**Hand-over after the visit to the simulator-hall operator**

The customer runs ride halls and repairs the machines with its own fitters. It wants a floor-mounted six-axis robot arm with a ride seat on its flange: one strapped-in rider, facing a screen, is swung and tilted in time with the picture. It will take 400 complete machines a year.

**Ratings**
- Payload 150 kg, which includes everything on the flange and the rider. Reach 2700 mm to the wrist centre.
- Riders up to 100 kg. A heavier one must be noticed before the ride starts.
- The arm must turn through a full circle about its base, at 90 °/s or more.

**What it must fit**
- The fixed foot, with its cable sockets, stands within a 1.3 m square. The whole machine weighs 1500 kg at most.
- The tool face follows ISO 9409-1-160-6-M10, because the halls also hang test weights on it.
- The customer's stock equipment goes on the ride, about 25 kg in all: a bucket seat (480 mm across its side faces, two M8 threads 240 mm apart on each), a five-point harness, a curved screen 1 m wide with a VESA 100 face, and a computer.
- Screen and computer draw 200 W at 24 V and must run for an hour at a stretch. No mains voltage may reach the rider.

**Safety and upkeep**
- Seat and rider keep at least 75 mm from the arm and the floor.
- The rider can stop the ride by hand. If the power fails, the arm holds its position.
- An axis that overruns at full speed must not break a housing.
- Any motor, or the complete wrist, must come off while the arm stands in the hall.

The halls are heated but dusty. The control cabinet is a separate job, though we may set rules for it.

The designer's answer:

## What the rider asks of the wrist

The flange carries 150 kg. With a 100 kg rider, 50 kg is left for the ride, and 25 kg of that is the customer's equipment.

I plan a 47 kg ride with its centre 300 mm ahead of the flange and 510 mm off its axis. The rider's centre is estimated at 350 and 425 mm. The flange lies 230 mm from the bend axis A5.

- Along the tool axis: 47 × 0.53 + 100 × 0.58 + 3.9 for the wrist's own parts = 86.8 kg m.
- Across it: 47 × 0.51 + 100 × 0.425 = 66.5 kg m.
- A4 and A5 hold 9.81 × √(86.8² + 66.5²) = 1073 N m; A6 holds 9.81 × 66.5 = 652 N m.

The wrist's peak torque of 2720 N m can shake this load at 2720 / 1073 = 2.5 g. That sizes the ride frame.

## Reach and the four main choices

The shoulder axis stands 350 mm out and 750 mm up, the link arm is 1250 mm long and the forearm 1100 mm with a 55 mm drop. Stretched out: 350 + 1250 + √(1100² + 55²) = 2701 mm.

| Choice | Taken | Rejected | Why it loses |
|---|---|---|---|
| Holding the level arm | Drive plus hydraulic cylinder | Drive alone | The arm pulls an estimated 10.2 kN m; the reducer is rated 7.0 |
| Wrist motors | Behind the elbow, with shafts through the forearm | In the wrist | Three motors of 11.7 kg, 1.1 m out, add 380 N m at the elbow |
| Ride frame | Aluminium, 17 kg | Steel | Even at half of every thickness it weighs 25 kg, and ride and rider reach 155 kg |
| Ride supply | 24 V battery, data by radio | Cable past the wrist | Drive shafts fill the wrist's bore, so the cable would hang outside, beside the rider |

## Torque, axis by axis

Motor torque × ratio × 0.8 efficiency:

| Axis | Needed, N m | Rated / peak, N m | Reducer, N m |
|---|---|---|---|
| A1 | acceleration only | 4920 / 13,320 | 7000 |
| A2 | about 4100 after the cylinder, with the ride on | 4920 / 13,320 | 7000 |
| A3 | about 3700 | 4920 / 13,320 | 5000 |
| A4 | 1073 | 1100 / 2720 | 1400 |
| A5 | 1073 | 1100 / 2720 | 1100 |
| A6 | 652 | 800 / 1980 | 1100 |

A3 is 1073 + 147 × 9.81 × 1.1 for the ride, plus an estimated 110 kg wrist at 1 m. A2 with the arm level adds 441 kg × 1.25 m and the link arm's 200 kg × 0.55 m: 10.2 kN m, of which the cylinder takes 6.7. Leaning back 50° with the ride on is harder: an estimated 8.1 kN m, of which it takes 4.0. On A1, payload and wrist at full reach make 260 × 2.7² = 1900 kg m². Peak torque gives that 7 rad/s², before the arm's own inertia.

The cylinder has a 63 mm bore and a 40 mm rod, so 1861 mm² of working area. At 200 bar it pulls 37 kN, on a lever of 179 mm with the arm level: 6.7 kN m. Two one-litre nitrogen accumulators store the oil.

## Getting four drives through one forearm

The middle wrist motor drives a solid shaft directly. The outer two turn two tubes round it through toothed belts. The elbow motor's 45 mm pinion shaft crosses above the 50 mm outer tube: 55 − 25 − 22.5 = 7.5 mm of clearance, which is what the forearm's drop buys.

In the wrist, spiral mitre gears in oil turn the corners and two dry belts lead to the bend axis. Peak motor torque pulls 26 / 0.0382 = 680 N on a belt taken as good for 700 N.

## A frame that leaves the payload to the rider

A 25 mm adapter plate carries welded 40 mm square tubes with two 30 mm braces. The cross tubes under the seat have 4 mm walls, the rest 2 mm. Beside welds, 6061-T6 keeps about 96 of its 240 MPa, so the welds govern.

- Plate at the outer flange screws: 1.8 kN m on 213 × 25 mm net = 81 MPa at 2.5 g, in unwelded metal.
- Seat mounts, 8 mm: 1.4 kN × 85 mm on 108 mm of weld = 103 MPa, which is over 96. A gusset at the middle tube takes part of it; an estimated 79 MPa is left, to be tested.

## Materials and processes at 400 a year

| Pieces | Material | Process | What it asks of the shape |
|---|---|---|---|
| Base, column, link arm | Ductile iron | Sand cast, the last two with cores, milled | Draft, 4 mm of stock on most seats, core openings |
| Arm housing, wrist fork, swing housing, wrist cover, connector boxes | Aluminium A356 | Sand cast, milled | The same; light where it hangs far out |
| Wrist root; tool flange | 6061-T6; 42CrMo4 | Turned, drilled | Round outlines |
| Mitre gears | 16MnCr5 | Turned, cut, hardened | Keyed, pressed bores |
| Drive shafts | Hardened shaft steel | Sawn, ground, milled | One main diameter each |
| Cylinder barrel, foot, head | S355 | Machined, welded | Bore finished after welding |
| Cylinder rod; eye | 42CrMo4, chromed; C45 | Turned; milled | M24 joint |
| Ride frame | 6061-T6 | Tube sawn, plate laser or plasma cut, MIG welded | Straight cuts, flat plates |
| Drum round the base | DC01 | Laser cut, rolled | Two halves that come off sideways |
| Gauge holders | S235 | Laser cut, drilled | Flat plates |
| Monitor bracket and rests | PETG | Printed | Steel sleeves under the screws |

Motors, reducers, bearings, belts, accumulators and the ride's battery are bought.

## Overruns and the ride's own limits

A1, A2, A3 and A5 end on crash buffers that are renewed after a hit. They absorb 90 kN × 72 mm = 6.5 kJ, 4.8, 1.25 and 0.5 kJ, against estimated run-ons of 5.8, 4.3, 0.9 and 0.43 kJ. A ring on the base's neck moves with the A1 stop, so A1 turns 370°.

The bare arm could put the rider into its own forearm. With the ride on, the cabinet's safety controller narrows A2 to A6. Before each ride the cabinet also weighs the rider from the motor currents in a slow swing.

## Leads

Motor and resolver leads enter through two boxes on the base and roll inside the drum in three 28.5 mm hoses, bent to a 94 mm radius. A 50 mm conduit takes the upper leads through the hollow link arm. None enters the wrist.

## Assembly and service

The order is floor plates, base, A1 reducer, column, link arm with its reducer, cylinder, arm housing, wrist, leads and ride. Main motors draw out with their pinions. The wrist leaves whole after eight M10 screws, because its shafts slide in keyed sockets; the middle wrist motor, and the circlip, pulley and keys in front of it, come off first.

## Check against the brief

| Target | Verdict |
|---|---|
| 150 kg | Not shown yet: 47 + 100 = 147 kg leaves 3 kg on a planned weight; the ride is to be weighed |
| 2700 mm | Met by the bare arm: 2701 mm; with the ride on, the 30° limit of A2 keeps it to about 2080 mm |
| Rider 100 kg, heavier noticed | Torque on A4 and A5 is 2% under the rating, but rests on an estimated rider's centre; that and the weighing are to be tested with ballast |
| Full circle, 90 °/s | 370° met; geared for 110 °/s at 3320 rpm, to be tested |
| Foot in 1.3 m square | Met: about 1150 × 1045 mm, without mating plugs |
| 1500 kg | 1339 kg budgeted; a piece-by-piece estimate reaches 1445; to be weighed |
| ISO tool face | Met: six M10 on a 160 mm circle, 100 mm pilot |
| Stock equipment | Fits: seat mounts 480 mm apart with holes at 240 mm, VESA 100 bracket, computer screws, harness anchors. Whether the printed bracket creeps under the warm 7.5 kg screen is to be tested |
| One hour, no mains | Met with a new battery: 240 Wh / 200 W = 1.2 h; it must be renewed before it falls to 200 Wh. The ride carries only 24 V |
| 75 mm clearance | Missed until the resolver board has two channels, because the limits that keep the clearance rest on it. Calculated 90 mm at the wrist, at least 145 − 28 = 117 at the arm with its longer A2 motor, 185 at the floor; to be tested |
| Rider's stop | Met: radio button on the seat mount |
| Holds without power | Met: the brakes hold 14,800 N m on A2 against 4100, or 10,200 without the cylinder, 7400 on A3 against 3700, 1650 on A4 and A5 against 1073, and 1200 on A6 against 652 |
| Overrun | Not shown: the cast stops' stresses under the buffers' 90, 140, 50 and 50 kN must be worked out, then tested |
| Heated, dusty halls | Motors are IP65, reducers sealed and belt covers gasketed; the drum leaves a 4 mm slot under the column, which needs a seal or a dust test, and the two holes where the leads come up through the column are open and need grommets |
| Motors and wrist off in place | Met by layout, but the arm must be propped first, since each motor takes its brake along; times to be tested |

Weak spots, still open:
- A4 and A6 have no hard stops, and nor do the ride's narrower limits; they rest on the safety controller. It brakes early enough to stop within the limit from full speed; the braking distances are to be measured with ballast, and will slow the ride near its limits. It must also read every axis through two channels, for which the one resolver board in the base needs a second circuit and data line. Still to be worked out are that circuit, whether it fits on the 132 × 80 mm board, and how the controller notices a fault that both channels share, such as a lost excitation.
- If the cylinder lost all pressure, one 41 N m brake's 7.4 kN m wouldn't hold the level arm's 10.2, nor the 8.1 that the ride's limits allow. So the A2 motor has two in line, which make it 28 mm longer: 2 × 41 × 181 = 14.8 kN m, with 4.6 in hand to catch a falling arm. A pressure switch stops the robot below 125 bar. How far the arm drops before it is caught is to be measured with ballast.
- The plate beside the battery window is estimated at 86 MPa at 2.5 g, against 96. With the ride on, the cabinet holds every move to 1.5 g, which makes the ride gentler: 86 × 1.5 / 2.5 = 52 MPa here, and 680 × 1.5 / 2.5 = 408 N on the belts. When power fails, the brakes stop the ride without the cabinet, and A2's two pull twice as hard as one: that jolt is to be measured with ballast, against the frame's 2.5 g.
- Aluminium welds tire sooner than steel ones, so they need a yearly dye check. That doesn't replace the missing fatigue sum: at 1.5 g the seat mounts' welds still see 79 × 1.5 / 2.5 = 47 MPa, more than handbooks give such fillets over millions of moves. The mounts need longer welds or more gussets before release.
- The belts have 3% in hand at peak torque, on an assumed rating that their maker must confirm, or they must be wider. The brakes sit on the motors, so a broken belt would free A4, A5 or A6 under the rider: a second hold behind the belts isn't in the model yet and must be worked out.
- Peak torques reach 2.7 times the reducers' ratings. On A2 the two brakes ask more than the motor's peak: 14.8 / 7.0 = 2.1 times the rating, against 1.9. The reducers' supplier must confirm both.

The model that follows still has the single-channel resolver board, the seat mounts' overstressed welds and no second hold behind the belts. Each holds up its release, because a rider depends on it.

design.py (build123d, millimetres) builds the pieces and their assembly, and ends with product, the parts list, where each made piece names the folder of its shop programs. Its other words: bodies: what moves as one, the first standing still; joins: how the copies of a body hold; joints: a tree, each at 0 in the pose drawn; stops: copies that meet at the end of a range; loops: pins that close a linkage; couples: gears, screws, belts and cables; followers: pushed along until they touch; cables: drawn only; order: each copy with the way it comes from, and how far; show: about six seconds of the product at work; stands: false if it is held, hung or bolted down; mounted: what a wall, door or bench holds; pushed: stays until it is moved on; carries: the load of its use; yearly: how many are made in a year; spec: the ratings, loads, sizes and flows of such a product; drives: what moves each axis; tools: tool points with their payload. Part 1 of 6:

FILE: design.py
"""Six-axis industrial robot, 150 kg at 2700 mm, with a ride frame on its flange.

Each link has its own frame: x forward, y to the robot's left, z up, with the link arm upright and the forearm level.
"""
import math
from collections import defaultdict
from contextlib import contextmanager
from functools import cache
from typing import NamedTuple

from build123d import *


# ---------------------------------------------------------------- axes
SHOULDER_X, SHOULDER_Z = 350, 750
LINK_LENGTH = 1250
FOREARM, WRIST_DROP = 1100, 55
FLANGE_REACH = 230
POSE = {"A1": -83, "A2": 6, "A3": 43, "A4": -45, "A5": -115, "A6": 171}
# A2 counts from upright and A3 from square to the link arm: the controller's -146 to 0 and -119 to 155
RANGE = {"A1": (-185, 185), "A2": (-56, 90), "A3": (-209, 65), "A4": (-350, 350), "A5": (-125, 125), "A6": (-350, 350)}
# These are the bare robot's. With the ride on the flange, the cabinet's safety controller holds A2 within -50 to 30, A3 -90 to 45, A4 -50 to 50, A5 -116 to 0 and A6 130 to 230,
# and A2 + A3 under 50, 2 A2 + A3 under 55 and A2 + A3 + A5 under -60: ride and rider then stay 90 mm from the wrist, 117 from the arm and 185 from the floor.
# It brakes early enough to stop within these limits from full speed, and holds every move of the ride to 1.5 g
SPEED = {"A1": 110, "A2": 110, "A3": 100, "A4": 170, "A5": 170, "A6": 238}
RATIO = {"A1": 181, "A2": 181, "A3": 181, "A4": 131, "A5": 131, "A6": 95}
EFFICIENCY = 0.8

# ---------------------------------------------------------------- fits and fasteners
# Screws are class 12.9, torqued. All threads get threadlocker, which also seals those that open into oil; faces round an oil room get flange sealant
STOCK = 4  # machining stock on castings
LEAD = 0.8  # lead-in chamfers
EDGE_BREAK = 0.3  # off the cut edges that a hand meets
PLAY = 0.06  # off the diameter of a spigot or pin
GRIP, RING_GRIP, THIN_RING_GRIP = 0.03, 0.015, 0.012  # interference of a pressed gear or cup, of a bearing's ring, and of a 6904's thin inner ring
PITCH = {3: 0.5, 4: 0.7, 5: 0.8, 6: 1, 8: 1.25, 10: 1.5, 12: 1.75, 16: 2, 20: 2.5, 24: 3}
CAP_HEAD = {3: (5.5, 2.5), 4: (7, 3), 5: (8.5, 4), 6: (10, 5), 8: (13, 6), 10: (16, 8), 12: (18, 10), 16: (24, 14), 20: (30, 17)}  # ISO 4762: head, key
POINT, JIG_POINT = math.tan(math.radians(20)), math.tan(math.radians(31))  # the cone of a carbide drill and of a large twist drill, per radius
SLIDE = 0.03  # clearance of a keyed socket
# DIN 471: thickness, groove's diameter and width, ring's width, lug's height and width, gap, plier hole
CIRCLIPS = {20: (1.2, 19, 1.3, 2.6, 4, 4, 3.6, 2), 35: (1.5, 33, 1.6, 3.9, 5.6, 5, 5, 2.5), 50: (2, 47, 2.15, 5.1, 6.9, 5, 6.3, 2.5)}
DOWEL_D, DOWEL_L, DOWEL_OVER = 10, 20, 0.015  # m6
DOWEL_FLOAT = 1  # either way along its slot in a reducer's output
GASKET_T, GASKET_GAP = 1.5, 1.2  # squeezed by a fifth
SMALL_WASHER_T, WIDE_WASHER_T = 1.6, 2
# Mastering: at each axis' zero a cartridge's pin stands 2 mm over a notch in the other link, and the probe pushes it in
GAUGES = {"Short gauge cartridge": 15, "Gauge cartridge": 25, "Long gauge cartridge": 84}  # from the seat to the pin's tip
HOLDER_T, HOLDER_W, HOLDER_BOLTS, SHORT_HOLDER, LONG_HOLDER = 10, 22, [(0, 0), (-16, 0)], 45, 94

# ---------------------------------------------------------------- base
PLATE_R, PLATE_SIZE, PLATE_T = 500, (190, 300, 12), 25
FOOT_R, FOOT_H = 470, 112
PAD_R, PAD_W, PAD_H = 502, 230, 56
PAD_ANGLES = (45, 135, 225, 315)
ANCHOR_R, ANCHOR_SPREAD, LOCATOR_R, WASHER_T = 476, 68, 482, 4
DRUM_R, DRUM_T, DRUM_TOP, DRUM_GAP = 418, 2, 321, 0.2
DRUM_SCREW_Z, DRUM_SCREW_ANGLES, DRUM_SIDES = 123, (-65, -22, 22, 65), (90, 270)
A1_OUT_Z = 263
BOX_WALL_X, BOX_WALL_TOP, BOX_Y, BOX_Z = -484, 188, 98, 110
BOX_WALL, BOX_WALL_MID = (22, 390, 6), BOX_WALL_X + 8.6
BOX_W, BOX_H, BOX_D, BOX_T, LID_T = 184, 148, 110, 8, 3
INLET_Z, INLET_D = 68, 40  # the leads go in under the base's deck
POWER_D, SIGNAL_D, DUCT_R = 36, 22, 366  # the two bundles of leads lie side by side under the deck
HOSE_D, HOSE_PITCH, HOSE_CLIP_H, HOSE_CLIP_BOLTS = 28.5, 30, 35, [(-52, 0), (52, 0)]  # in the drum they share three NW 23 hoses
LOW_CLIP_R, LOW_HOSE_R, HIGH_CLIP_R, HIGH_HOSE_R = 332, 354, 356, 372  # the middle hose, at its clips and where it runs free
DECK_SLOT_ANGLE, BASE_CLIP_ANGLES, COLUMN_CLIP_ANGLES = -15, (60, 88), (92, 78)
DRAIN_ANGLE, DRAIN_Z = 90, 28  # a hose brings the A1 reducer's oil to a plug in the foot
BOARD_W, BOARD_H, BOARD_T, BOARD_RISE, BOARD_LIFT = 132, 80, 1.6, 11, 20
RESOLVER_SOCKETS, DATA_SOCKET = [(18 * k - 45, 25) for k in range(6)], (25, -32)  # on the board
TRAIL_BORE, TRAIL_D, TRAIL_Z, TRAIL_T, TRAIL_L, TRAIL_FLARE, TRAIL_SWING = 352, 392, 227, 45, 304, 22, 24  # trailing stop, shut in under the A1 reducer
CRASH_R, CRASH_Z = 224, 243  # the A1 buffers, inside the finger's path
FINGER_R, FINGER_D, FINGER_SOCKET = 290, 60, 60
GAUGE_POST_T, GAUGE_POST_Z, A1_NOTCH_R, A1_NOTCH_Z = 20, 185, 457, 337

# ---------------------------------------------------------------- column
RIM_R, RIM_Z, DECK_Z = 445, 325, 436
MOTOR_SEAT, BOLT_SEAT = 105, 97  # behind a main reducer's flange
SHOULDER_R, SHOULDER_Y, SHOULDER_BACK = 248, 35, 180
PIVOT_X, PIVOT_Z, BALANCER_Y = -480, 700, -286
WALL_R, WALL_T = 254, 14
WALL_ROWS = [(64, 256, 846), (92, 262, 786), (120, 284, 734), (148, 322, 704), (176, 378, 696), (204, 446, 704), (232, 520, 720)]  # angle, top radius, top height
EAR_GAP, FOOT_W, FOOT_FLOAT, BUSH_FLANGE_D, BUSH_FLANGE_T, EAR_PAD_D = 134, 124, 0.4, 53, 2, 70  # the balancer's foot runs on its bushes' flanges between two milled pads
RISERS = [(338, -15, (76, 140, 30)), (235, 250, 60)]  # the harness comes up here
FRONT_CLAMP, FRONT_CLAMP_PAD, A1_MOTOR_PAD = (305, -165, 438), (112, 36, 10), (192, 192, 24)
LIP_ANGLES = (-150, -40)  # the stop lip on the link arm's hub
BUFFER_R = 260
# Diameter, height, stud and its length. Each bears its drive's peak torque. A run-on at full speed, stretched and loaded (5.8, 4.3, 0.9 and 0.43 kJ), crushes it,
# and it is renewed: they take 6.5, 4.8, 1.25 and 0.5 kJ
A1_BUFFER, A2_BUFFER, A3_BUFFER, A5_BUFFER = (50, 100, 12, 16), (44, 70, 8, 12), (40, 40, 8, 12), (30, 16, 8, 12)
BLOCK_L, BLOCK_W, BLOCK_H, BLOCK_AXIS = 66, 50, 55, 30
STOP_LUG, STOP_LUG_IN = (116, BLOCK_W + 8, 10), 12

# ---------------------------------------------------------------- link arm
LINK_WALL, LINK_PARTING = 10, -258
HUB_R, HUB_END, HUB_FLANGE = 235, -250, 40
HEAD_R, HEAD_RECESS_R, HEAD_FLANGE = 181, 143, 30
LINK_SIDE = [(196, 0), (170, 300), (150, 600), (141, 860), (149, 1030), (168, 1150), (HEAD_R, LINK_LENGTH)]  # half width, height
LINK_BOW = [(-340, -326, -50), (-160, -356, -50), (20, -384, -50), (200, -408, -72), (380, -427, -152), (560, -436, -190), (740, -431, -198), (920, -414, -202),
            (1100, -380, -200), (1280, -328, -196), (1460, -280, -194)]  # height, outer face, inner face
LINK_CROWN = 30
LINK_BOSSES = [(x, z, y) for x in (-98, 98) for z, y in ((510, -440), (660, -440))] + [(x, z, y) for x in (-55, 55) for z, y in ((215, -420), (1010, -410))]
CRANK_X, CRANK_Z, CRANK_R = -195, 30, 56  # the balancer's pin
EAR_Y, SLOT_W = -372, 72
HEAD_CLAMP_Z = 1085
HEAD_LUGS = [(90, 36, 10, 24, 8, 30), (162, 26, 20, 7, 40, 8)]  # on the rim: angle, half width at foot and top, height, and length out and in from the parting line
# A horn on each flank takes an A3 buffer end-on: out from A3, back from the stop face, corner radius
HORN_Y, HORN_OUTLINE = -205, [(334, 66, 4), (336, 0, 4), (262, 0, 4)]
A2_PAD_R, A3_PAD_Y, NOTCH_PAD = 245, -196, 22  # the notches stand on milled pads, so the gauge pins pass 7 mm or more over the cast skin


# ---------------------------------------------------------------- arm housing
ARM_WALL, ARM_REAR, REAR_WALL, ARM_END, TUBE_R = 12, -226, 14, 558, 116
# x, half width, bottom, top, fullness
ARM_ROWS = [(-220, 82, -274, 232, 10), (-110, 83, -252, 220, 9), (0, 87, -222, 200, 7), (110, 103, -196, 172, 4.6), (220, 119, -184, 136, 3.1),
            (330, 125, -180, 100, 2.4), (440, 122, -176, 74, 2.05), (540, 114, -169, 59, 2)]
ELBOW_Y, ELBOW_MOTOR_Y, ELBOW_WALL_Y = -140, 100, -44
MOTOR_PITCH, MIDDLE_PAD = 150, 20
A3_MOTOR_PAD, A5_MOTOR_PAD, REAR_PLATE, REAR_PLATE_Z, ARM_FRONT_R = (198, 198, 22), (130, 130, 12), (172, 522, 22), -22, TUBE_R + 2
BULKHEAD_X, BULKHEAD_T = -148, 22
WINDOW_X, WINDOW_Y, WINDOW_W, WINDOW_H = -178, 88, 52, 330
LUG_R, LUG_ANGLE, LUG_L, LUG_W, LUG_Y, LUG_BUFFER_OUT = 306, 18, 72, 44, -226, 8
LUG_BRACE, LUG_BRACE_T = [(0, 40), (0, 190), (-22, 190), (-165, 116), (-165, 40)], 50  # under the lug, down to the housing's flank
A3_GAUGE_R, A3_GAUGE_ANGLE, A3_GAUGE_L = 240, -65, 60
TOP_CLAMP = (322, 0, 127)

# ---------------------------------------------------------------- wrist
ROOT_L, ROOT_PILOT = 52, 184
FORK_REAR, FORK_FLANGE, FORK_FLANGE_R, NECK_R = -362, 14, 98, 78
CROSS_X = -200  # the axis of the first mitre pairs
COVER_Y, COVER_R, COVER_H, COVER_SEAT, COVER_WALL, COVER_DRAFT = -140, 81, 44, 10, 7, 3
GAP_Y, CHEEK_IN, CHEEK_OUT, CHEEK_R, CROTCH_R = -80, 133, 160, 105, 70
SWING_R, SWING_Y = 110, -77
NOSE_RIBS = [(-56, 73), (-70, 61)]  # behind the A6 flange: place and height
BEND_STOP, BEND_CRASH, BEND_LEVER, BEND_FLANK, BUFFER_SHIM = 126, 132.5, 91, 73.6, 1  # the swing housing's neck meets a buffer squarely, and may crush it so far
CAP_R, CAP_T, CHEEK_BOSS = 74, 10, 123
TOOL_R, TOOL_PCD, TOOL_PILOT, TOOL_T = 100, 160, 100, 26  # ISO 9409-1-160-6-M10
# along each gear cartridge, from the apex of its mitre gear
SLEEVE_D, SLEEVE_FLANGE_D, SLEEVE_NOSE, SLEEVE_SEAT, SLEEVE_END = 100, 130, 58, 100, 110
HOLLOW_START, HOLLOW_END, CROSS_END, SHAFT_START = 35, 135, 174, 15
SPIGOT_D, SHAFT_D, INNER_TUBE_D, OUTER_TUBE_D = 14, 20, 35, 50
NEEDLE_OD, NEEDLE_L, SEAL_RING_L = {20: 26, 35: 42}, 12, 4
# Each inner shaft's thrust, 880 N at peak, goes into its tube through an AXK2035 needle cage in the oil one way, and a sealed 6904 in the tube's pulley the other
THRUST_D, CAGE_T, RACE_T, TAIL_BEARING, TUBE_IN_PULLEY = 35, 2, 1, (SHAFT_D, 37, 9), 22
# 5MGT belts with glass cords, for 700 N of working pull: rated torque asks 275 N, the brake 330 and peak torque 680
PULLEY_TEETH, PULLEY_R, PULLEY_W, PULLEY_FLANGE, BELT_W, BELT_T = 48, 37.6, 27, 1, 25, 1.75
# An eccentric roller bends each 650 mm wrist belt in, and takes up 2 mm of its length either way
ROLLER_R, ROLLER_W, ROLLER_THROW, BELT_BEND = 20, BELT_W + 2, 3, 19
ROLLER_Z = (PULLEY_R + BELT_T + ROLLER_R) / math.cos(math.radians(BELT_BEND)) + CROSS_X / 2 * math.tan(math.radians(BELT_BEND))
MOTOR_SLIDE = 2  # the outer wrist motors slide so far either way to tension their belts
SET_SCREW_L, SET_SCREW_ANGLE = 8, 90
A6_BELT_X, A4_BELT_X = -194.5, -165.5
MOTOR_SHAFT_D, MOTOR_SHAFT_L, PULLEY_SHAFT_L, SOCKET_SHAFT_L, MOTOR_SOCKET = 32, 46, 72, 30, 26
MITRE_BACKLASH, MITRE_SPIRAL, SHIM_T = 0.2, 30, 0.5  # shims and thrust washers are chosen to set each mesh
MESH_DEPTH, MESH_LEAD = 16, 450


# ---------------------------------------------------------------- counterbalance, along its axis from the pivot
BARREL_D, BORE_D, ROD_D, PIN_D = 80, 63, 40, 40
HEAD_BORE = 66  # the piston's seal passes the cross ports without touching them
BARREL_START, BARREL_END = 45, 370  # to the end of either A2 buffer's stroke, the piston's seal stays in the bore and the head clear of the link arm
HEAD_START, HEAD_END, HEAD_W, HEAD_H = 360, 420, 100, 242
GLAND_T, GLAND_SPIGOT, GLAND_NOSE = 16, 24, 36
VESSEL_Z, VESSEL_R, VESSEL_L, PORT_X = 102, 60, 172, 384
PISTON_L, PISTON_SOCKET, ROD_L, EYE_L, EYE_R, EYE_W = 48, 12, 464, 84, 46, 60
EYE_BEARING = (PIN_D, 68, 38)

# ---------------------------------------------------------------- ride frame: x up from the flange, z ahead of the rider
RIDER_KG = 100  # the heaviest rider that the ride takes
TUBE, BRACE, TUBE_CORNER = 40, 30, 5
ADAPTER_T, TUBE_WALL, CROSS_WALL = 25, 2, 4  # aluminium, to leave the payload to the rider; the cross tubes carry the seat
FRAME_X = ADAPTER_T + TUBE / 2
FRAME_HALF, FRAME_REAR, FRAME_MID, FRAME_FRONT = 310, 260, 460, 900
HOOP_HALF, HOOP_X, BRACE_X, BRACE_Z, REST_X = 460, 1150, 510, 385, 850
SEAT_HALF, SEAT_SCREW_X, SEAT_SCREW_Z = 240, 150, (480, 720)
# along the seat from its front lip to its top: x, z, lean, half width, bolster height
SEAT_ROWS = [(135, 868, 10, 205, 62), (100, 830, 5, 226, 120), (85, 700, 0, 234, 150), (76, 560, 0, 234, 165), (78, 420, -8, 234, 172), (110, 275, -28, 234, 170),
             (205, 140, -48, 236, 155), (335, 45, -57, 248, 140), (440, -8, -61, 212, 104), (540, -54, -63, 160, 90), (600, -74, -63, 112, 62)]
SCREEN_X, SCREEN_Y, SCREEN_Z, SCREEN_W, SCREEN_H, SCREEN_CURVE = 985, -50, 868, 1000, 320, 1800
VESA = 100
SHOULDER_SLOT_Y, STRAP_BOLT_Z = 66, 190  # the shoulder straps are bolted to the adapter plate
CRUSH_D, VESA_SLEEVE_D = 12, 8  # sleeves keep the screws from crushing the tubes and the printed pieces
ANCHOR_D, ANCHOR_PITCH, ANCHOR_HOLE, LAP_ANCHOR = 11.1, 1.27, 11.5, (100, 380)  # harness anchors, 7/16-20 UNF
LAP_BOLT_L, SHOULDER_BOLT_L = 28.6, 44.5
BATTERY_SIZE, BATTERY_LOW, BATTERY_HIGH, BATTERY_FLANGE = (184, 120, 18), -40, 38, 3  # it hangs in the adapter plate's window


# ================================================================ kinds of features and units
class Holes(NamedTuple):
    """Holes that go in against the plane's normal. kind: drill, notch, flat, ream, bore or tap; depth is the full diameter's, or the thread's."""
    plane: Plane
    spots: list
    d: float
    depth: float
    kind: str = "drill"
    pitch: float = 0
    drilled: float = 0  # a tapped hole's drilled depth, where it goes on
    reach: float = 0  # how high other metal stands beside it
    above: float = 0  # cast skin over the plane

    @property
    def lead(self):
        return self.pitch or PITCH[self.d]

    @property
    def core_d(self):
        return round(self.d - self.lead, 1)

    @property
    def core_depth(self):
        return self.drilled or self.depth + 3 * self.lead


class Seat(NamedTuple):
    """A milled face, bore or pocket: size is a diameter or (width, height, corner radius). Metal stands above the plane and, with rim, only so far in from the outline."""
    plane: Plane
    size: object
    depth: float = 0
    above: float = 0
    rim: float = 0
    lead: float = 0
    island: float = 0
    reach: float = 0


class Reducer(NamedTuple):
    """A cycloidal reducer on its mounting face, output upward: pilot and flange radius, depth behind the face, and heights of flange, collar and output."""
    pilot: float
    flange: float
    back: float
    thick: float
    collar: float
    out: float
    bolt_r: float
    bolts: int
    bolt_d: float
    crank_r: float = 0


class Motor(NamedTuple):
    side: float
    body: float
    length: float
    cap: float
    pilot: float
    pcd: float
    bolt_d: float
    rated: float  # N m, steady at standstill
    peak: float
    plug: tuple  # the power socket's thread and pitch
    rotor: float  # across the magnets
    stator: float  # across the laminations
    slide: float = 0


class Gasket(NamedTuple):
    outside: tuple
    window: tuple
    bolts: list
    hole: float


class Key(NamedTuple):
    """A DIN 6885 parallel key, and how deep it lies in its shaft."""
    w: float
    h: float
    length: float
    sunk: float

    @property
    def top(self):
        return self.h - self.sunk + 0.3

    @property
    def plan(self):
        return self.length, self.w, self.w / 2


class Mitre(NamedTuple):
    module: float
    teeth: int
    face: float
    bore: float
    front: float
    back: float
    hub: float
    grip: float
    hand: int = 1


MAIN = Reducer(190, 235, 70, 62, 62, 72, 215, 24, 16, 100)
ELBOW = Reducer(158, 185, 78, 28, 42, 48, 172, 24, 12, 80)
ROLL = Reducer(95, TUBE_R, 10, 98, 110, 128, 106, 20, 10)
HAND = Reducer(82, 100, 30, 16, 26, 36, 91, 16, 8)
RING_PINS, SPUR_MODULE = 60, 2
M23, M40 = (23, 1), (40, 1.5)
BIG_MOTOR = Motor(192, 132, 186, 150, 180, 215, 12, 34, 92, M40, 124, 174)
BRAKE_PITCH = 28  # A2's motor has two brakes in line: one would hold 7.4 kN m, and without its cylinder the level arm pulls 10.2
TWIN_MOTOR = BIG_MOTOR._replace(length=BIG_MOTOR.length + BRAKE_PITCH)
SMALL_MOTOR = Motor(126, 132, 186, 124, 110, 130, 8, 10.5, 26, M23, 68, 96, MOTOR_SLIDE)
MOTOR_FLANGE, SOCKET_Z, SOCKET_L, PLUG_L, ELBOW_H = 14, 158, 18, {M23: 42, M40: 70}, 36
LARGE_MITRE = Mitre(5, 16, 15, INNER_TUBE_D, HOLLOW_START, SLEEVE_NOSE - SHIM_T, 45, GRIP)
SMALL_MITRE = Mitre(3, 16, 9, SPIGOT_D, 20, HOLLOW_START - RACE_T - CAGE_T, THRUST_D, 0.02)  # 6 mm of rim over its keyway; its ground back is the needles' raceway
LEFT_LARGE_MITRE, LEFT_SMALL_MITRE = LARGE_MITRE._replace(hand=-1), SMALL_MITRE._replace(hand=-1)
# The thin-walled tubes take the low form. At peak torque no flank bears over 75 MPa; the pressed gears hold by their fit
SHAFT_KEY, GEAR_KEY, TUBE_KEY, MOTOR_KEY = Key(6, 6, 20, 3.5), Key(5, 5, 14, 3), Key(6, 4, 20, 2.5), Key(10, 8, 36, 5)
KEY_FOR = {SPIGOT_D: GEAR_KEY, SHAFT_D: SHAFT_KEY, MOTOR_SHAFT_D: MOTOR_KEY, INNER_TUBE_D: TUBE_KEY, OUTER_TUBE_D: TUBE_KEY}
KEYS = {TUBE_KEY: "Key", SHAFT_KEY: "Shaft key", GEAR_KEY: "Gear key"}
HAND_PILOT = 80


# ================================================================ helpers
def facing(way, x=0, y=0, z=0):
    """The plane through a point that looks along an axis, such as "-y"."""
    normal = [(way[1] == axis) * (1 if way[0] == "+" else -1) for axis in "xyz"]
    return Plane((x, y, z), x_dir=(0, 1, 0) if way[1] == "x" else (1, 0, 0), z_dir=normal)


def polar(r, angle, across=0):
    c, s = math.cos(math.radians(angle)), math.sin(math.radians(angle))
    return r * c - across * s, r * s + across * c


def circle_of(r, count, start=0):
    return [polar(r, start + 360 * k / count) for k in range(count)]


def grid(w, h):
    return [(-w / 2, -h / 2), (w / 2, -h / 2), (w / 2, h / 2), (-w / 2, h / 2)]


def radial(plane, r, angle, height):
    """The plane that touches a cylinder about the given plane's normal."""
    out = plane.from_local_coords((*polar(1, angle), 0)) - plane.origin
    return Plane(plane.from_local_coords((*polar(r, angle), height)), x_dir=plane.z_dir, z_dir=out)


def beside(plane, u, v, turn=0):
    return Plane(plane.location * Pos(u, v) * Rot(0, 0, turn))


def outline(corners):
    """A face from corners (u, v), each with its radius if it is round."""
    with BuildSketch() as sketch:
        add(Face(Wire.make_polygon([corner[:2] for corner in corners])))
        for corner in corners:
            if len(corner) > 2:
                fillet(sketch.vertices().sort_by_distance((*corner[:2], 0))[0], corner[2])
    return sketch.face()


def figure(size, grow=0):
    """A circle, or a rectangle (width, height, corner radius)."""
    with BuildSketch() as sketch:
        if not isinstance(size, tuple):
            Circle(size / 2 + grow)
        elif size[1] == 2 * size[2]:
            SlotOverall(size[0] + 2 * grow, size[1] + 2 * grow)
        else:
            RectangleRounded(size[0] + 2 * grow, size[1] + 2 * grow, size[2] + grow)
    return sketch.face()


def prism(shape, low, high, plane=Plane.XY, mode=Mode.ADD):
    """Extrudes a face, or a figure's size, between two heights over the plane."""
    face = shape if isinstance(shape, Face) else figure(shape)
    return extrude(plane.offset(low) * face, amount=high - low, dir=plane.z_dir, mode=mode)


def drafted(size, root, tip, plane=Plane.XY, mode=Mode.ADD, draft=2):
    """A boss or pocket that has its size at the tip and grows toward its root."""
    grow = abs(tip - root) * math.tan(math.radians(draft))
    return loft([plane.offset(root) * figure(size, grow), plane.offset(tip) * figure(size)], ruled=True, mode=mode)


def turned(profile, plane=Plane.XY, mode=Mode.ADD, arc=360):
    """Revolves corners (r, z) about the plane's normal."""
    return revolve(plane * (Plane.XZ * outline(profile)), Axis(plane.origin, plane.z_dir), arc, mode=mode)


def band(r0, r1, z0, z1):
    return [(r0, z0), (r1, z0), (r1, z1), (r0, z1)]


def bar(r, z0, z1, bore=0, lead=LEAD):
    """The profile of a bar or tube with a lead-in at each end."""
    return [(bore, z0), (r - lead, z0), (r, z0 + lead), (r, z1 - lead), (r - lead, z1), (bore, z1)]


def keyway(d, low, high):
    size = KEY_FOR[d]
    prism(outline(band(0, d / 2 + size.top, -size.w / 2, size.w / 2)), low, high, mode=Mode.SUBTRACT)


def oval(x, y0, y1, z0, z1, fullness, mid):
    """A section across x, widest at height mid: fullness 2 is an ellipse, 10 nearly a rectangle."""
    points = []
    for k in range(40):
        c, s = polar(1, 9 * k - 90)
        r = (abs(c) ** fullness + abs(s) ** fullness) ** (-1 / fullness)
        points.append(Vector(x, (y0 + y1) / 2 + (y1 - y0) / 2 * r * c, mid + (z1 - mid if s > 0 else mid - z0) * r * s))
    return Face(Wire([Edge.make_spline(points, periodic=True, parameters=list(range(41)))]))


def blended(rows):
    """Rows with one more on the curve between each two, so that a loft through them doesn't bulge."""
    ends = [tuple(2 * a - b for a, b in zip(*pair)) for pair in (rows[:2], rows[:-3:-1])]
    padded, out = [ends[0], *rows, ends[1]], [rows[0]]
    for four in zip(padded, padded[1:], padded[2:], padded[3:]):
        out += [tuple((9 * (b + c) - a - d) / 16 for a, b, c, d in zip(*four)), four[2]]
    return out


def blend(builder, radius):
    """Fillets the seam that the last feature made."""
    fillet(builder.edges(Select.NEW), radius)


def machine(*features):
    """Cuts seats and holes from the part that is being built."""
    cuts = []
    for f in features:
        if isinstance(f, Holes):
            r = f.d / 2
            profile = [(0, f.above + 1), (r, f.above + 1), (r, -f.depth)]
            if f.kind == "tap":
                profile += [(f.core_d / 2, -f.depth), (f.core_d / 2, -f.core_depth)]
            elif f.kind == "ream":
                profile += [(r - 0.15, -f.depth), (r - 0.15, -f.depth - (1 if f.d <= 25 else 0.5))]
            profile.append((0, profile[-1][1] - (f.kind not in ("flat", "bore")) * profile[-1][0] * (POINT if f.d <= 25 and f.kind != "notch" else JIG_POINT)))
            hole = turned(profile, mode=Mode.PRIVATE)
            cuts += [f.plane * Pos(*spot) * hole for spot in f.spots]
        elif isinstance(f.size, tuple):
            cuts.append(prism(f.size, -f.depth, f.above + 1, f.plane, Mode.PRIVATE))
        else:
            r, top = f.size / 2, f.above + 1
            mouth = [(r, -f.lead), (r + f.lead, 0), (r + f.lead, top)] if f.lead else [(r, top)]
            cuts.append(turned([(f.island / 2, top), (f.island / 2, -f.depth), (r, -f.depth), *mouth], f.plane, Mode.PRIVATE))
    if cuts:
        add(cuts, mode=Mode.SUBTRACT)


def faced(plane, size, hole=0, stock=STOCK, reach=0):
    """A cast face that is milled, round an opening of diameter hole."""
    return Seat(plane, size, above=stock, rim=(size - hole) / 2 if hole else 0, reach=reach)


def bored(plane, d, depth, hole=None, reach=0):
    """A cored bore that is milled to size; with hole, its floor too, round an opening of that diameter."""
    wall = Seat(plane, d, depth, rim=STOCK, lead=LEAD, reach=reach)
    return [wall] if hole is None else [wall, faced(plane.offset(-depth), d - STOCK, hole, reach=depth)]


def cored(plane, d, depth, floor=True):
    """Leaves the room of a bore in a casting, less its stock."""
    prism(d - 2 * STOCK, -depth + STOCK * floor, STOCK + 1, plane, Mode.SUBTRACT)


def oil_port(plane, wall):
    """M16 x 1.5, for a DIN 906 plug."""
    return Holes(plane, [(0, 0)], 16, 15, "tap", 1.5, wall)


def gauge_port(plane, wall):
    return Holes(plane, [(0, 0)], 8, 13, "tap", drilled=max(wall + 1, 17))


def gauge_notch(plane, d=8):
    """The cone of a drill's point."""
    return Holes(plane, [(0, 0)], d, 0.4, "notch")


def holder_threads(plane):
    return Holes(plane, HOLDER_BOLTS, 6, 12, "tap")


def dowel_hole(plane, spot, depth=DOWEL_L / 2 + 2):
    return Holes(plane, [spot], DOWEL_D, depth, "ream")


def dowel_slot(plane, spot):
    """A dowel beside a pilot only clocks the joint, so it slips into a slot that points at the axis."""
    wide = DOWEL_D + PLAY
    return Seat(beside(plane, *spot, math.degrees(math.atan2(spot[1], spot[0]))), (wide + 2 * DOWEL_FLOAT, wide, wide / 2), DOWEL_L / 2 + 1)


def case_bolts(reducer):
    return circle_of(reducer.bolt_r, reducer.bolts, 180 / reducer.bolts)


def motor_bolts(motor):
    return circle_of(motor.pcd / 2, 4, -45)


def post_bolts(r, angles):
    """Screws in three groups, one for each post of a reducer's carrier."""
    return [polar(r, post + angle) for post in POSTS for angle in angles]


POSTS, CRANKS = (90, 210, 330), (30, 150, 270)
CENTRE = [(0, 0)]
MAIN_OUT_BOLTS = post_bolts(130, (-14, 0, 14)) + post_bolts(96, (0,))
ELBOW_BIG_BOLTS, ELBOW_SMALL_BOLTS = post_bolts(101, (-32, -16, 0, 16, 32)), post_bolts(124, (-24, -8, 8, 24))
ROLL_OUT_BOLTS = [polar(88, side + angle) for side in (90, 270) for angle in (-18, -6, 6, 18)]  # over and under the fork, where a key reaches them
BEND_OUT_BOLTS, HAND_OUT_BOLTS = circle_of(54, 12, 15), circle_of(60, 12, 15)
MAIN_DOWEL, ELBOW_DOWEL, ROLL_DOWEL, HAND_DOWEL = (0, -150), (0, -122), (87, 0), (50, 0)
SLEEVE_BOLTS = circle_of(58, 4)
CLAMP_BOLTS, CLAMP_T, CONDUIT_D, CLAMP_AXIS = [(-42, 0), (42, 0)], 8, 50, 32
A1_CASE_Z = A1_OUT_Z + MAIN.out
A2_OUT_Y, A3_OUT_Y = SHOULDER_Y - MAIN.out, ELBOW_Y - ELBOW.out
A5_CASE_Y, A6_CASE_X = CHEEK_IN - HAND.out, FLANGE_REACH - TOOL_T - HAND.out


def output_d(reducer):
    return 2 * (reducer.pilot - 22)


def flipped(spots):
    """A hole pattern as the mating face sees it."""
    return [(u, -v) for u, v in spots]


# ================================================================ base
BASE_TOP, BASE_SEAT = facing("+z", z=A1_OUT_Z + 6), facing("+z", z=A1_OUT_Z)
TRAIL_SEAT, LUG_TOP, LOCATOR_D = facing("+z", z=TRAIL_Z), facing("+z", z=CRASH_Z + A1_BUFFER[0] / 2), 16
CRASH_ANGLE, CRASH_HALF = TRAIL_SWING + TRAIL_FLARE, A1_BUFFER[1] / 2
CRASH_SEATS = [Plane((*polar(CRASH_R, side * CRASH_ANGLE, side * CRASH_HALF), CRASH_Z), x_dir=(0, 0, 1), z_dir=(*polar(0, side * CRASH_ANGLE, -side), 0)) for side in (1, -1)]
GAUGE_POST_SEAT, GAUGE_POST_BOLTS = beside(facing("+z", BOX_WALL_X + GAUGE_POST_T / 2, 0, GAUGE_POST_Z), 0, 0, 90), [(-40, 0), (40, 0)]
DRAIN_PORT = radial(Plane.XY, FOOT_R - 1.5, DRAIN_ANGLE, DRAIN_Z)
ANCHORS = [polar(ANCHOR_R, angle, side * ANCHOR_SPREAD) for angle in PAD_ANGLES for side in (-1, 1)]
BOX_SEATS = [beside(facing("-x", BOX_WALL_X, y, BOX_Z), 0, 0, 180) for y in (-BOX_Y, BOX_Y)]
BOX_BOLTS, BOX_INLET = grid(80, 96), (0, INLET_Z - BOX_Z)
CLIP_T, CLIP_TAB = 2, 14
BASE_DECK = facing("+z", z=FOOT_H)
CLIP_SEATS = [beside(BASE_DECK, *polar(LOW_CLIP_R, angle), angle) for angle in BASE_CLIP_ANGLES]
DRUM_SCREWS = [radial(Plane.XY, DRUM_R, half + angle, DRUM_SCREW_Z) for half in DRUM_SIDES for angle in DRUM_SCREW_ANGLES]
BASE_TOOLING = [Holes(BASE_DECK, circle_of(330, 4, 45), 9, 23)]  # drains, which also hold the casting on the machine
BASE_CUTS = [
    faced(facing("-z"), 1056, 890), Holes(facing("-z"), flipped([polar(LOCATOR_R, angle) for angle in PAD_ANGLES[::2]]), LOCATOR_D, 26, "ream"),
    Holes(facing("-z"), ANCHORS, 25, PAD_H + 20),
    faced(BASE_TOP, 384, 90), Seat(BASE_TOP, output_d(MAIN), 6, rim=125, lead=LEAD),
    Holes(BASE_SEAT, flipped(MAIN_OUT_BOLTS), 20, 48, "tap", drilled=54), dowel_hole(BASE_SEAT, flipped([MAIN_DOWEL])[0]),
    Seat(BASE_DECK, 2 * DRUM_R + 48, above=22, island=2 * DRUM_R, reach=60),
    Seat(beside(BASE_DECK, *polar(DUCT_R - 5, DECK_SLOT_ANGLE), DECK_SLOT_ANGLE), (74, 170, 30), 24, above=22, reach=38),
    *[Seat(facing("+z", *spot, PAD_H - 4), 58, above=44, reach=24) for spot in ANCHORS],
    Seat(BASE_TOP, TRAIL_D + 4, BASE_TOP.origin.Z - TRAIL_Z, island=TRAIL_BORE),
    *[Seat(beside(LUG_TOP, *polar(CRASH_R + 3, side * CRASH_ANGLE, side * (CRASH_HALF - 12)), side * CRASH_ANGLE), (78, 24, 11), 54, above=2, reach=6) for side in (1, -1)],
    faced(GAUGE_POST_SEAT, (134, 44, 11), stock=BOX_WALL_TOP - GAUGE_POST_Z),
    *[Seat(facing(way, BOX_WALL_X - 12, 0, z), (24, 430, 11), 98, rim=8) for way, z in (("+z", BOX_WALL_TOP), ("-z", -STOCK))],
]
BASE_JIG = [*[Holes(plane, CENTRE, 6, 13, "tap", drilled=22) for plane in DRUM_SCREWS],
            *[hole for seat in BOX_SEATS for hole in (Holes(seat, BOX_BOLTS, 8, 15, "tap", drilled=24), Holes(seat, [BOX_INLET], INLET_D, 84))],
            *[Holes(seat, HOSE_CLIP_BOLTS, 6, 13, "tap") for seat in CLIP_SEATS], *[Holes(seat, CENTRE, 12, 20, "tap") for seat in CRASH_SEATS],
            Holes(GAUGE_POST_SEAT, GAUGE_POST_BOLTS, 8, 17, "tap"), Holes(DRAIN_PORT, CENTRE, 16, 25, "tap", 1.5)]
BASE_ROOM = [(0, -STOCK), (450, -STOCK), (447, 50, 30), (418, 96, 20), (218, 87, 50), (170, 150, 40), (166, A1_OUT_Z - 42, 12), (50, A1_OUT_Z - 42), (52, 280), (0, 280)]


@cache
def base_casting():
    with BuildPart() as base:
        top = BASE_TOP.origin.Z + STOCK
        turned([(0, -STOCK), (FOOT_R, -STOCK), (FOOT_R - 3, 62, 45), (436, FOOT_H + 2, 8), (DRUM_R + STOCK + 1, FOOT_H + 2), (DRUM_R + STOCK, FOOT_H + 22),
                (DRUM_R - 16, FOOT_H + 22, 3), (DRUM_R - 18, FOOT_H, 6), (232, FOOT_H, 45), (192, 158, 40), (186, top), (0, top)])
        for angle in PAD_ANGLES:
            drafted((84, PAD_W, 24), -STOCK, PAD_H, beside(Plane.XY, *polar(PAD_R - 42, angle), angle))
            blend(base, 8)
        for side in (1, -1):
            lug = [(160, CRASH_HALF - STOCK, 6), (251, CRASH_HALF - STOCK, 6), (236, CRASH_HALF + 48, 10), (145, CRASH_HALF + 48, 6)]
            plan = outline([(*polar(r, side * CRASH_ANGLE, side * across), corner) for r, across, corner in lug[::-side]])
            extrude(LUG_TOP * plan, LUG_TOP.origin.Z - 100, dir=(0, 0, -1), taper=-2)
        drafted(BOX_WALL, -STOCK, BOX_WALL_TOP, beside(Plane.XY, BOX_WALL_MID, 0), draft=1)
        drafted((56, 330, 10), -STOCK, 104, beside(Plane.XY, BOX_WALL_X + 36, 0), draft=1)
        turned(BASE_ROOM, mode=Mode.SUBTRACT)
    return base.part


def make_base():
    with BuildPart() as base:
        add(base_casting())
        machine(*BASE_TOOLING, *BASE_CUTS, *BASE_JIG)
    return base.part


PLATE_TOP = Plane.XY.offset(PLATE_T)
PLATE_ANCHORS = Holes(PLATE_TOP, [(60, -115), (60, 0), (60, 115)], 26, PLATE_T + 1)
PLATE_JIG = [Holes(PLATE_TOP, [(ANCHOR_R - PLATE_R, side * ANCHOR_SPREAD) for side in (-1, 1)], 24, PLATE_T + 6, "tap"), Holes(PLATE_TOP, [(LOCATOR_R - PLATE_R, 0)], LOCATOR_D, PLATE_T + 2, "ream")]


def make_floor_plate():
    with BuildPart() as plate:
        prism(PLATE_SIZE, 0, PLATE_T)
        machine(PLATE_ANCHORS, *PLATE_JIG)
    return plate.part


DRUM_HOLE = 7


def make_drum_half():  # either half comes off sideways, under the column's rim
    with BuildPart() as drum:
        turned(band(DRUM_R, DRUM_R + DRUM_T, FOOT_H, DRUM_TOP), beside(Plane.XY, 0, 0, DRUM_GAP / 2 - 90), arc=180 - DRUM_GAP)
        machine(*[Holes(radial(Plane.XY, DRUM_R + DRUM_T, angle, DRUM_SCREW_Z), CENTRE, DRUM_HOLE, 5) for angle in DRUM_SCREW_ANGLES])
    return drum.part


LID_BOLTS, BOARD_BOLTS, SOCKET_BOLTS, SOCKET_HOLE = grid(BOX_W - 20, BOX_H - 20), grid(BOARD_W - 10, BOARD_H - 10), grid(52, 52), 44
SOCKET_SEAT = facing("+z", 0, -32, LID_T)
BOARD_SEAT = facing("+z", 0, BOARD_RISE, BOARD_LIFT)
BOX_CUTS = [
    faced(facing("-z"), (BOX_W + 30, BOX_H + 30, 40), stock=6), faced(facing("+z", z=BOX_D), (BOX_W + 30, BOX_H + 30, 40)),
    Holes(facing("+z", z=BOX_D), LID_BOLTS, 5, 12, "tap"), Holes(facing("+z", z=BOX_T + 2), BOX_BOLTS, 16, 2, "flat", reach=BOX_D - BOX_T),
    Holes(facing("-z"), BOX_BOLTS, 9, BOX_T + 1), Holes(facing("-z"), flipped([BOX_INLET]), INLET_D, BOX_T + 8, "flat"),
    Holes(BOARD_SEAT.offset(2), BOARD_BOLTS, 16, 2, "flat", reach=BOX_D - BOARD_LIFT), Holes(BOARD_SEAT, BOARD_BOLTS, 4, 10, "tap"),
]


@cache
def connector_box_casting():
    with BuildPart() as box:
        drafted((BOX_W - 4, BOX_H - 4, 10), BOX_D + STOCK, -STOCK, draft=1)
        drafted((BOX_W - 18, BOX_H - 18, 26), BOX_D + STOCK, BOX_T + 2, mode=Mode.SUBTRACT, draft=1)
        for spot in BOARD_BOLTS:
            drafted(11, BOX_T - BOARD_LIFT, 2, beside(BOARD_SEAT, *spot), draft=4)
    return box.part


def make_connector_box():
    with BuildPart() as box:
        add(connector_box_casting())
        machine(*BOX_CUTS)
    return box.part


MOTOR_SOCKET_SEAT, MOTOR_SOCKET_BOLTS, MOTOR_SOCKET_HOLE = facing("+z", 0, -16, LID_T), grid(110, 65), (82, 74, 3)  # heavy-duty connector, size 32 B


def box_lid(seat, bolts, bolt_d, opening):
    with BuildPart() as lid:
        prism((BOX_W, BOX_H, 12), 0, LID_T)
        prism(opening, -LID_T, 0, seat, Mode.SUBTRACT)
        machine(Holes(Plane.XY.offset(LID_T), LID_BOLTS, 5.5, LID_T), Holes(seat, bolts, bolt_d + 0.5, LID_T))
    return lid.part


def make_box_lid():
    return box_lid(SOCKET_SEAT, SOCKET_BOLTS, 4, SOCKET_HOLE)


def make_power_lid():
    return box_lid(MOTOR_SOCKET_SEAT, MOTOR_SOCKET_BOLTS, 5, MOTOR_SOCKET_HOLE)


BOX_GASKET = Gasket((BOX_W, BOX_H, 12), (BOX_W - 15, BOX_H - 15, 28), LID_BOLTS, 5.5)


def flat_gasket(gasket):
    with BuildPart() as sheet:
        prism(gasket.outside, 0, GASKET_T)
        prism(gasket.window, 0, GASKET_T, mode=Mode.SUBTRACT)
        machine(Holes(Plane.XY.offset(GASKET_T), gasket.bolts, gasket.hole, GASKET_T))
    return sheet.part


def make_box_gasket():
    return flat_gasket(BOX_GASKET)


def make_resolver_board():
    with BuildPart() as board:
        prism(outline(grid(BOARD_W, BOARD_H)), 0, BOARD_T)
        machine(Holes(Plane.XY.offset(BOARD_T), BOARD_BOLTS, 4.3, BOARD_T))
    return board.part


TRAIL_CUTS = [Seat(Plane.XY.offset(TRAIL_T), TRAIL_BORE + 0.4, TRAIL_T + 0.5, rim=3, lead=LEAD)]
TRAIL_TOOLING = Holes(Plane.XY.offset(TRAIL_T), circle_of((TRAIL_BORE + TRAIL_D) / 4 + 2, 8, 22.5), 6.6, TRAIL_T + 1)  # they hold it on the machine


def trailing_plan():
    horn = [polar(r, TRAIL_FLARE, -CRASH_HALF) for r in (TRAIL_BORE / 2, TRAIL_L)]
    with BuildSketch() as plan:
        Circle(TRAIL_D / 2)
        add(outline([horn[0], (*horn[1], 6), (*flipped(horn)[1], 6), flipped(horn)[0]][::-1]))
        fillet(plan.vertices().filter_by_position(Axis.X, TRAIL_BORE / 2, TRAIL_D / 2 - 0.5), 6)
        Circle(TRAIL_BORE / 2 - 2, mode=Mode.SUBTRACT)
    return plan.face()


def make_trailing_stop():  # a greased ring, faced on both sides, on the base's neck; the column's finger drags its horn against either buffer, so A1 turns more than once round
    with BuildPart() as ring:
        prism(trailing_plan(), 0, TRAIL_T)
        machine(TRAIL_TOOLING, *TRAIL_CUTS)
    return ring.part


GAUGE_POST_FOOT, GAUGE_POST_PORT = 16, facing("+z", 0, A1_NOTCH_Z - GAUGE_POST_Z, GAUGE_POST_T)
GAUGE_POST_SIDE = [(55, 0), (55, GAUGE_POST_FOOT), (20, GAUGE_POST_FOOT, 8), (14, GAUGE_POST_PORT.origin.Y + 12, 8)]
GAUGE_POST_OUTLINE = GAUGE_POST_SIDE + [(-u, *rest) for u, *rest in GAUGE_POST_SIDE[::-1]]
GAUGE_POST_JIG = [gauge_port(GAUGE_POST_PORT, GAUGE_POST_T), Holes(facing("+y", 0, GAUGE_POST_FOOT, GAUGE_POST_T / 2), GAUGE_POST_BOLTS, 8.5, GAUGE_POST_FOOT + 1)]


def make_gauge_post():
    with BuildPart() as post:
        prism(outline(GAUGE_POST_OUTLINE), 0, GAUGE_POST_T)
        machine(*GAUGE_POST_JIG)
    return post.part


def holder_plan(reach):
    return outline([(u, v, 5) for u, v in band(HOLDER_BOLTS[1][0] - 10, reach + 10, -HOLDER_W / 2, HOLDER_W / 2)])


def holder_jig(reach):
    return [Holes(Plane.XY.offset(HOLDER_T), HOLDER_BOLTS, 6.2, HOLDER_T + 1), gauge_port(facing("+z", reach, 0, HOLDER_T), HOLDER_T)]


def gauge_holder(reach):
    """It carries a cartridge across a joint."""
    with BuildPart() as holder:
        prism(holder_plan(reach), 0, HOLDER_T)
        machine(*holder_jig(reach))
    return holder.part


def make_short_gauge_holder():
    return gauge_holder(SHORT_HOLDER)


def make_long_gauge_holder():
    return gauge_holder(LONG_HOLDER)


FINGER_L, FINGER_SHANK = A1_CASE_Z - TRAIL_Z - 4, (FINGER_D - PLAY) / 2
FINGER_STUD = [(r, -FINGER_SOCKET - z) for r, z in ((0, 20), (7, 20), (8, 19), (8, 4), (6.5, 4), (6.5, 0))]  # it only keeps the finger in its socket
FINGER_PROFILE = FINGER_STUD + bar(FINGER_SHANK, -FINGER_SOCKET, FINGER_L, lead=1.5)[1:]
FINGER_JIG = [Holes(radial(Plane.XY, FINGER_SHANK, 0, FINGER_L - 12), CENTRE, 10, FINGER_D + 1)]  # for a tommy bar


def make_stop_finger():
    with BuildPart() as finger:
        turned(FINGER_PROFILE)
        machine(*FINGER_JIG)
    return finger.part

# ================================================================ column
A1_CASE, A1_MOTOR, A1_BOLT_SEAT = facing("-z", z=A1_CASE_Z), facing("+z", z=A1_CASE_Z + MOTOR_SEAT), facing("+z", z=A1_CASE_Z + BOLT_SEAT)
A2_CASE = facing("-y", SHOULDER_X, SHOULDER_Y, SHOULDER_Z)
A2_MOTOR, A2_BOLT_SEAT = (facing("+y", SHOULDER_X, SHOULDER_Y + depth, SHOULDER_Z) for depth in (MOTOR_SEAT, BOLT_SEAT))
A1_BOLTS = [(x, y) for x, y in case_bolts(MAIN) if x < 60 or y < 0]  # the shoulder stands over the other five
POCKET, PILOT_L = MAIN.back + 8, 16
STOP_ANGLES = [(LIP_ANGLES[1] - RANGE["A2"][0] + 1, 1), (LIP_ANGLES[0] - RANGE["A2"][1] - 1, -1)]
STOP_SEATS = [beside(A2_CASE, *polar(BUFFER_R, angle, side * (A2_BUFFER[1] + BLOCK_W / 2)), angle) for angle, side in STOP_ANGLES]
BLOCK_PIN, BLOCK_PIN_D, BLOCK_PIN_L = (8, 0), 20, 50  # it takes the buffer's 140 kN in shear
BLOCK_BOLTS = [(x + BLOCK_PIN[0], y) for x, y in grid(36, 26)]
FINGER_SEAT, SKIRT_RIBS = beside(A1_CASE, -FINGER_R, 0), (-152, -136, -120, -102, 24, 36)  # ribs under the ears and the pedestal
PIVOT_SEAT, PIVOT_PIN_L = facing("-y", PIVOT_X, BALANCER_Y - EAR_GAP / 2 - 25, PIVOT_Z), 180
FRONT_CLAMP_SEAT, RIM_PAD = facing("+z", *FRONT_CLAMP), facing("+y", 0, RIM_R + 2, RIM_Z)
COLUMN_PORTS = [facing("+z", 0, -160, DECK_Z), *[beside(A2_BOLT_SEAT.offset(STOCK), *polar(160, angle)) for angle in (67.5, -112.5)]]
A2_GAUGE_ANGLE, A2_GAUGE_R = 68, SHOULDER_R + 4
A2_GAUGE = radial(A2_CASE, A2_GAUGE_R, A2_GAUGE_ANGLE, -12)
COLUMN_CLIP_SEATS = [beside(A1_CASE, *polar(HIGH_CLIP_R, -angle), -angle) for angle in COLUMN_CLIP_ANGLES]


def pin_seat(plane, length):
    return [Holes(plane, CENTRE, PIN_D, length + 1, "ream"), Holes(plane.offset(-length - 1), CENTRE, 24, 36, "tap", drilled=41)]


SKIRT_BOSSES = [polar(402, angle) for angle in (-88, -38, 58, 145)]
COLUMN_TOOLING = [Holes(facing("+z", z=392), SKIRT_BOSSES, 9, 40), Holes(facing("-y", y=SHOULDER_Y + 6), [(140, 465), (140, 560), (215, 465), (290, 465), (370, 465)], 9, 22)]
PIVOT_CUTS, PAD_GAP = [faced(PIVOT_SEAT, 50)], FOOT_W + 2 * BUSH_FLANGE_T + FOOT_FLOAT
COLUMN_CUTS = [
    faced(A1_CASE, 490, 366), *bored(A1_CASE, 2 * MAIN.pilot, PILOT_L + 6), Holes(A1_CASE, flipped(A1_BOLTS), 17.5, BOLT_SEAT + 4),
    faced(FINGER_SEAT, FINGER_D + 54), *bored(FINGER_SEAT, FINGER_D, FINGER_SOCKET, 0), Holes(FINGER_SEAT.offset(-FINGER_SOCKET), CENTRE, 16, 24, "tap", drilled=28, reach=FINGER_SOCKET),
    *[cut for seat in COLUMN_CLIP_SEATS for cut in (faced(seat, (136, 40, 10)), Holes(seat, HOSE_CLIP_BOLTS, 6, 13, "tap"))],
    faced(A2_CASE, 2 * SHOULDER_R + 8, 366), *bored(A2_CASE, 2 * MAIN.pilot, PILOT_L + 6),
    *[cut for seat in STOP_SEATS for cut in (faced(seat, (108, 80, 10)), Holes(seat, BLOCK_BOLTS, 12, 28, "tap"), Holes(seat, [BLOCK_PIN], BLOCK_PIN_D, BLOCK_PIN_L / 2 + 1, "ream"))],
    Seat(beside(A2_CASE, *polar(A2_GAUGE_R + 12, A2_GAUGE_ANGLE), A2_GAUGE_ANGLE), (24, 56, 11), 44, above=STOCK, rim=8),
    faced(A1_MOTOR, (196, 210, 26), reach=400), Seat(A1_CASE.offset(-POCKET), BIG_MOTOR.pilot, 32, rim=STOCK), Holes(A1_MOTOR, motor_bolts(BIG_MOTOR), 12, 19, "tap", drilled=22),
    Holes(A1_BOLT_SEAT.offset(6), A1_BOLTS, 28, 6, "flat"),
    Seat(facing("+z", PIVOT_X, BALANCER_Y, PIVOT_Z + EAR_PAD_D / 2 + 1), (EAR_PAD_D + 26, PAD_GAP, 11), EAR_PAD_D + 2, rim=STOCK, reach=32),
    faced(RIM_PAD, (170, 70, 10), stock=6), faced(FRONT_CLAMP_SEAT, (124, 48, 10)), Holes(FRONT_CLAMP_SEAT, CLAMP_BOLTS, 8, 15, "tap"),
    faced(A2_MOTOR, 276, 166, reach=36), *bored(A2_MOTOR, BIG_MOTOR.pilot, 32), Holes(A2_MOTOR, motor_bolts(BIG_MOTOR), 12, 19, "tap", drilled=22),
    Holes(A2_BOLT_SEAT.offset(8), case_bolts(MAIN), 28, 8, "flat", reach=64), Holes(A2_BOLT_SEAT, case_bolts(MAIN), 17.5, BOLT_SEAT + 5, reach=68),
]
COLUMN_JIG = [gauge_notch(radial(Plane.XY, A1_NOTCH_R, 180, A1_NOTCH_Z)), holder_threads(A2_GAUGE), *[oil_port(plane, 26) for plane in COLUMN_PORTS], *pin_seat(PIVOT_SEAT, PIVOT_PIN_L)]


def wall_section(angle, top_r, top_z):
    """The wall round the A1 motor, with two ribs and a flange along its top."""
    def at(share, out, rise=0, *radius):
        return WALL_R + (top_r - WALL_R) * share + out, DECK_Z + (top_z - DECK_Z) * share + rise, *radius

    ribs = [corner for share in (0.33, 0.64) for corner in (at(share - 0.025, WALL_T, 0, 6), at(share, 48, -5, 4), at(share, 48, 5, 4), at(share + 0.025, WALL_T, 0, 6))]
    corners = [at(0, -10, -8), at(0, WALL_T + 12, -8), at(0.04, WALL_T, 0, 12), *ribs, at(0.94, WALL_T, 0, 6), at(1, 40, -14, 5), at(1, 40, 0, 6), at(1, 0, 0, 10), at(0.04, 0, 0, 12)]
    return Rot(0, 0, angle) * (Plane.XZ * outline(corners))


def column_wall(end_y):
    """It sweeps from the shoulder to the counterbalance's inner ear."""
    with BuildPart() as wall:
        loft([wall_section(*row) for row in blended(WALL_ROWS)])
        prism(outline(band(-700, 88, end_y, 400)), 0, 1000, mode=Mode.INTERSECT)
        with BuildPart() as web:
            prism(outline([(110, 412), (314, 404), (314, 848, 24), (110, 848, 10)]), 82, 111, Plane.YZ)
            fillet([edge for face in web.faces().filter_by(Plane.YZ) for edge in face.edges() if edge.center().Z > 420], 7)
    return wall.part


def column_ear(y0, y1, heel):
    with BuildPart() as ear:
        prism(outline([(-10, 352), (heel, 352), (PIVOT_X - 78, PIVOT_Z - 4, 52), (PIVOT_X - 4, PIVOT_Z + 82, 52)]), -y1, -y0, Plane.XZ)
        fillet([edge for face in ear.faces().filter_by(Plane.XZ) for edge in face.edges() if edge.center().Z > 353], 6)
    return ear.part
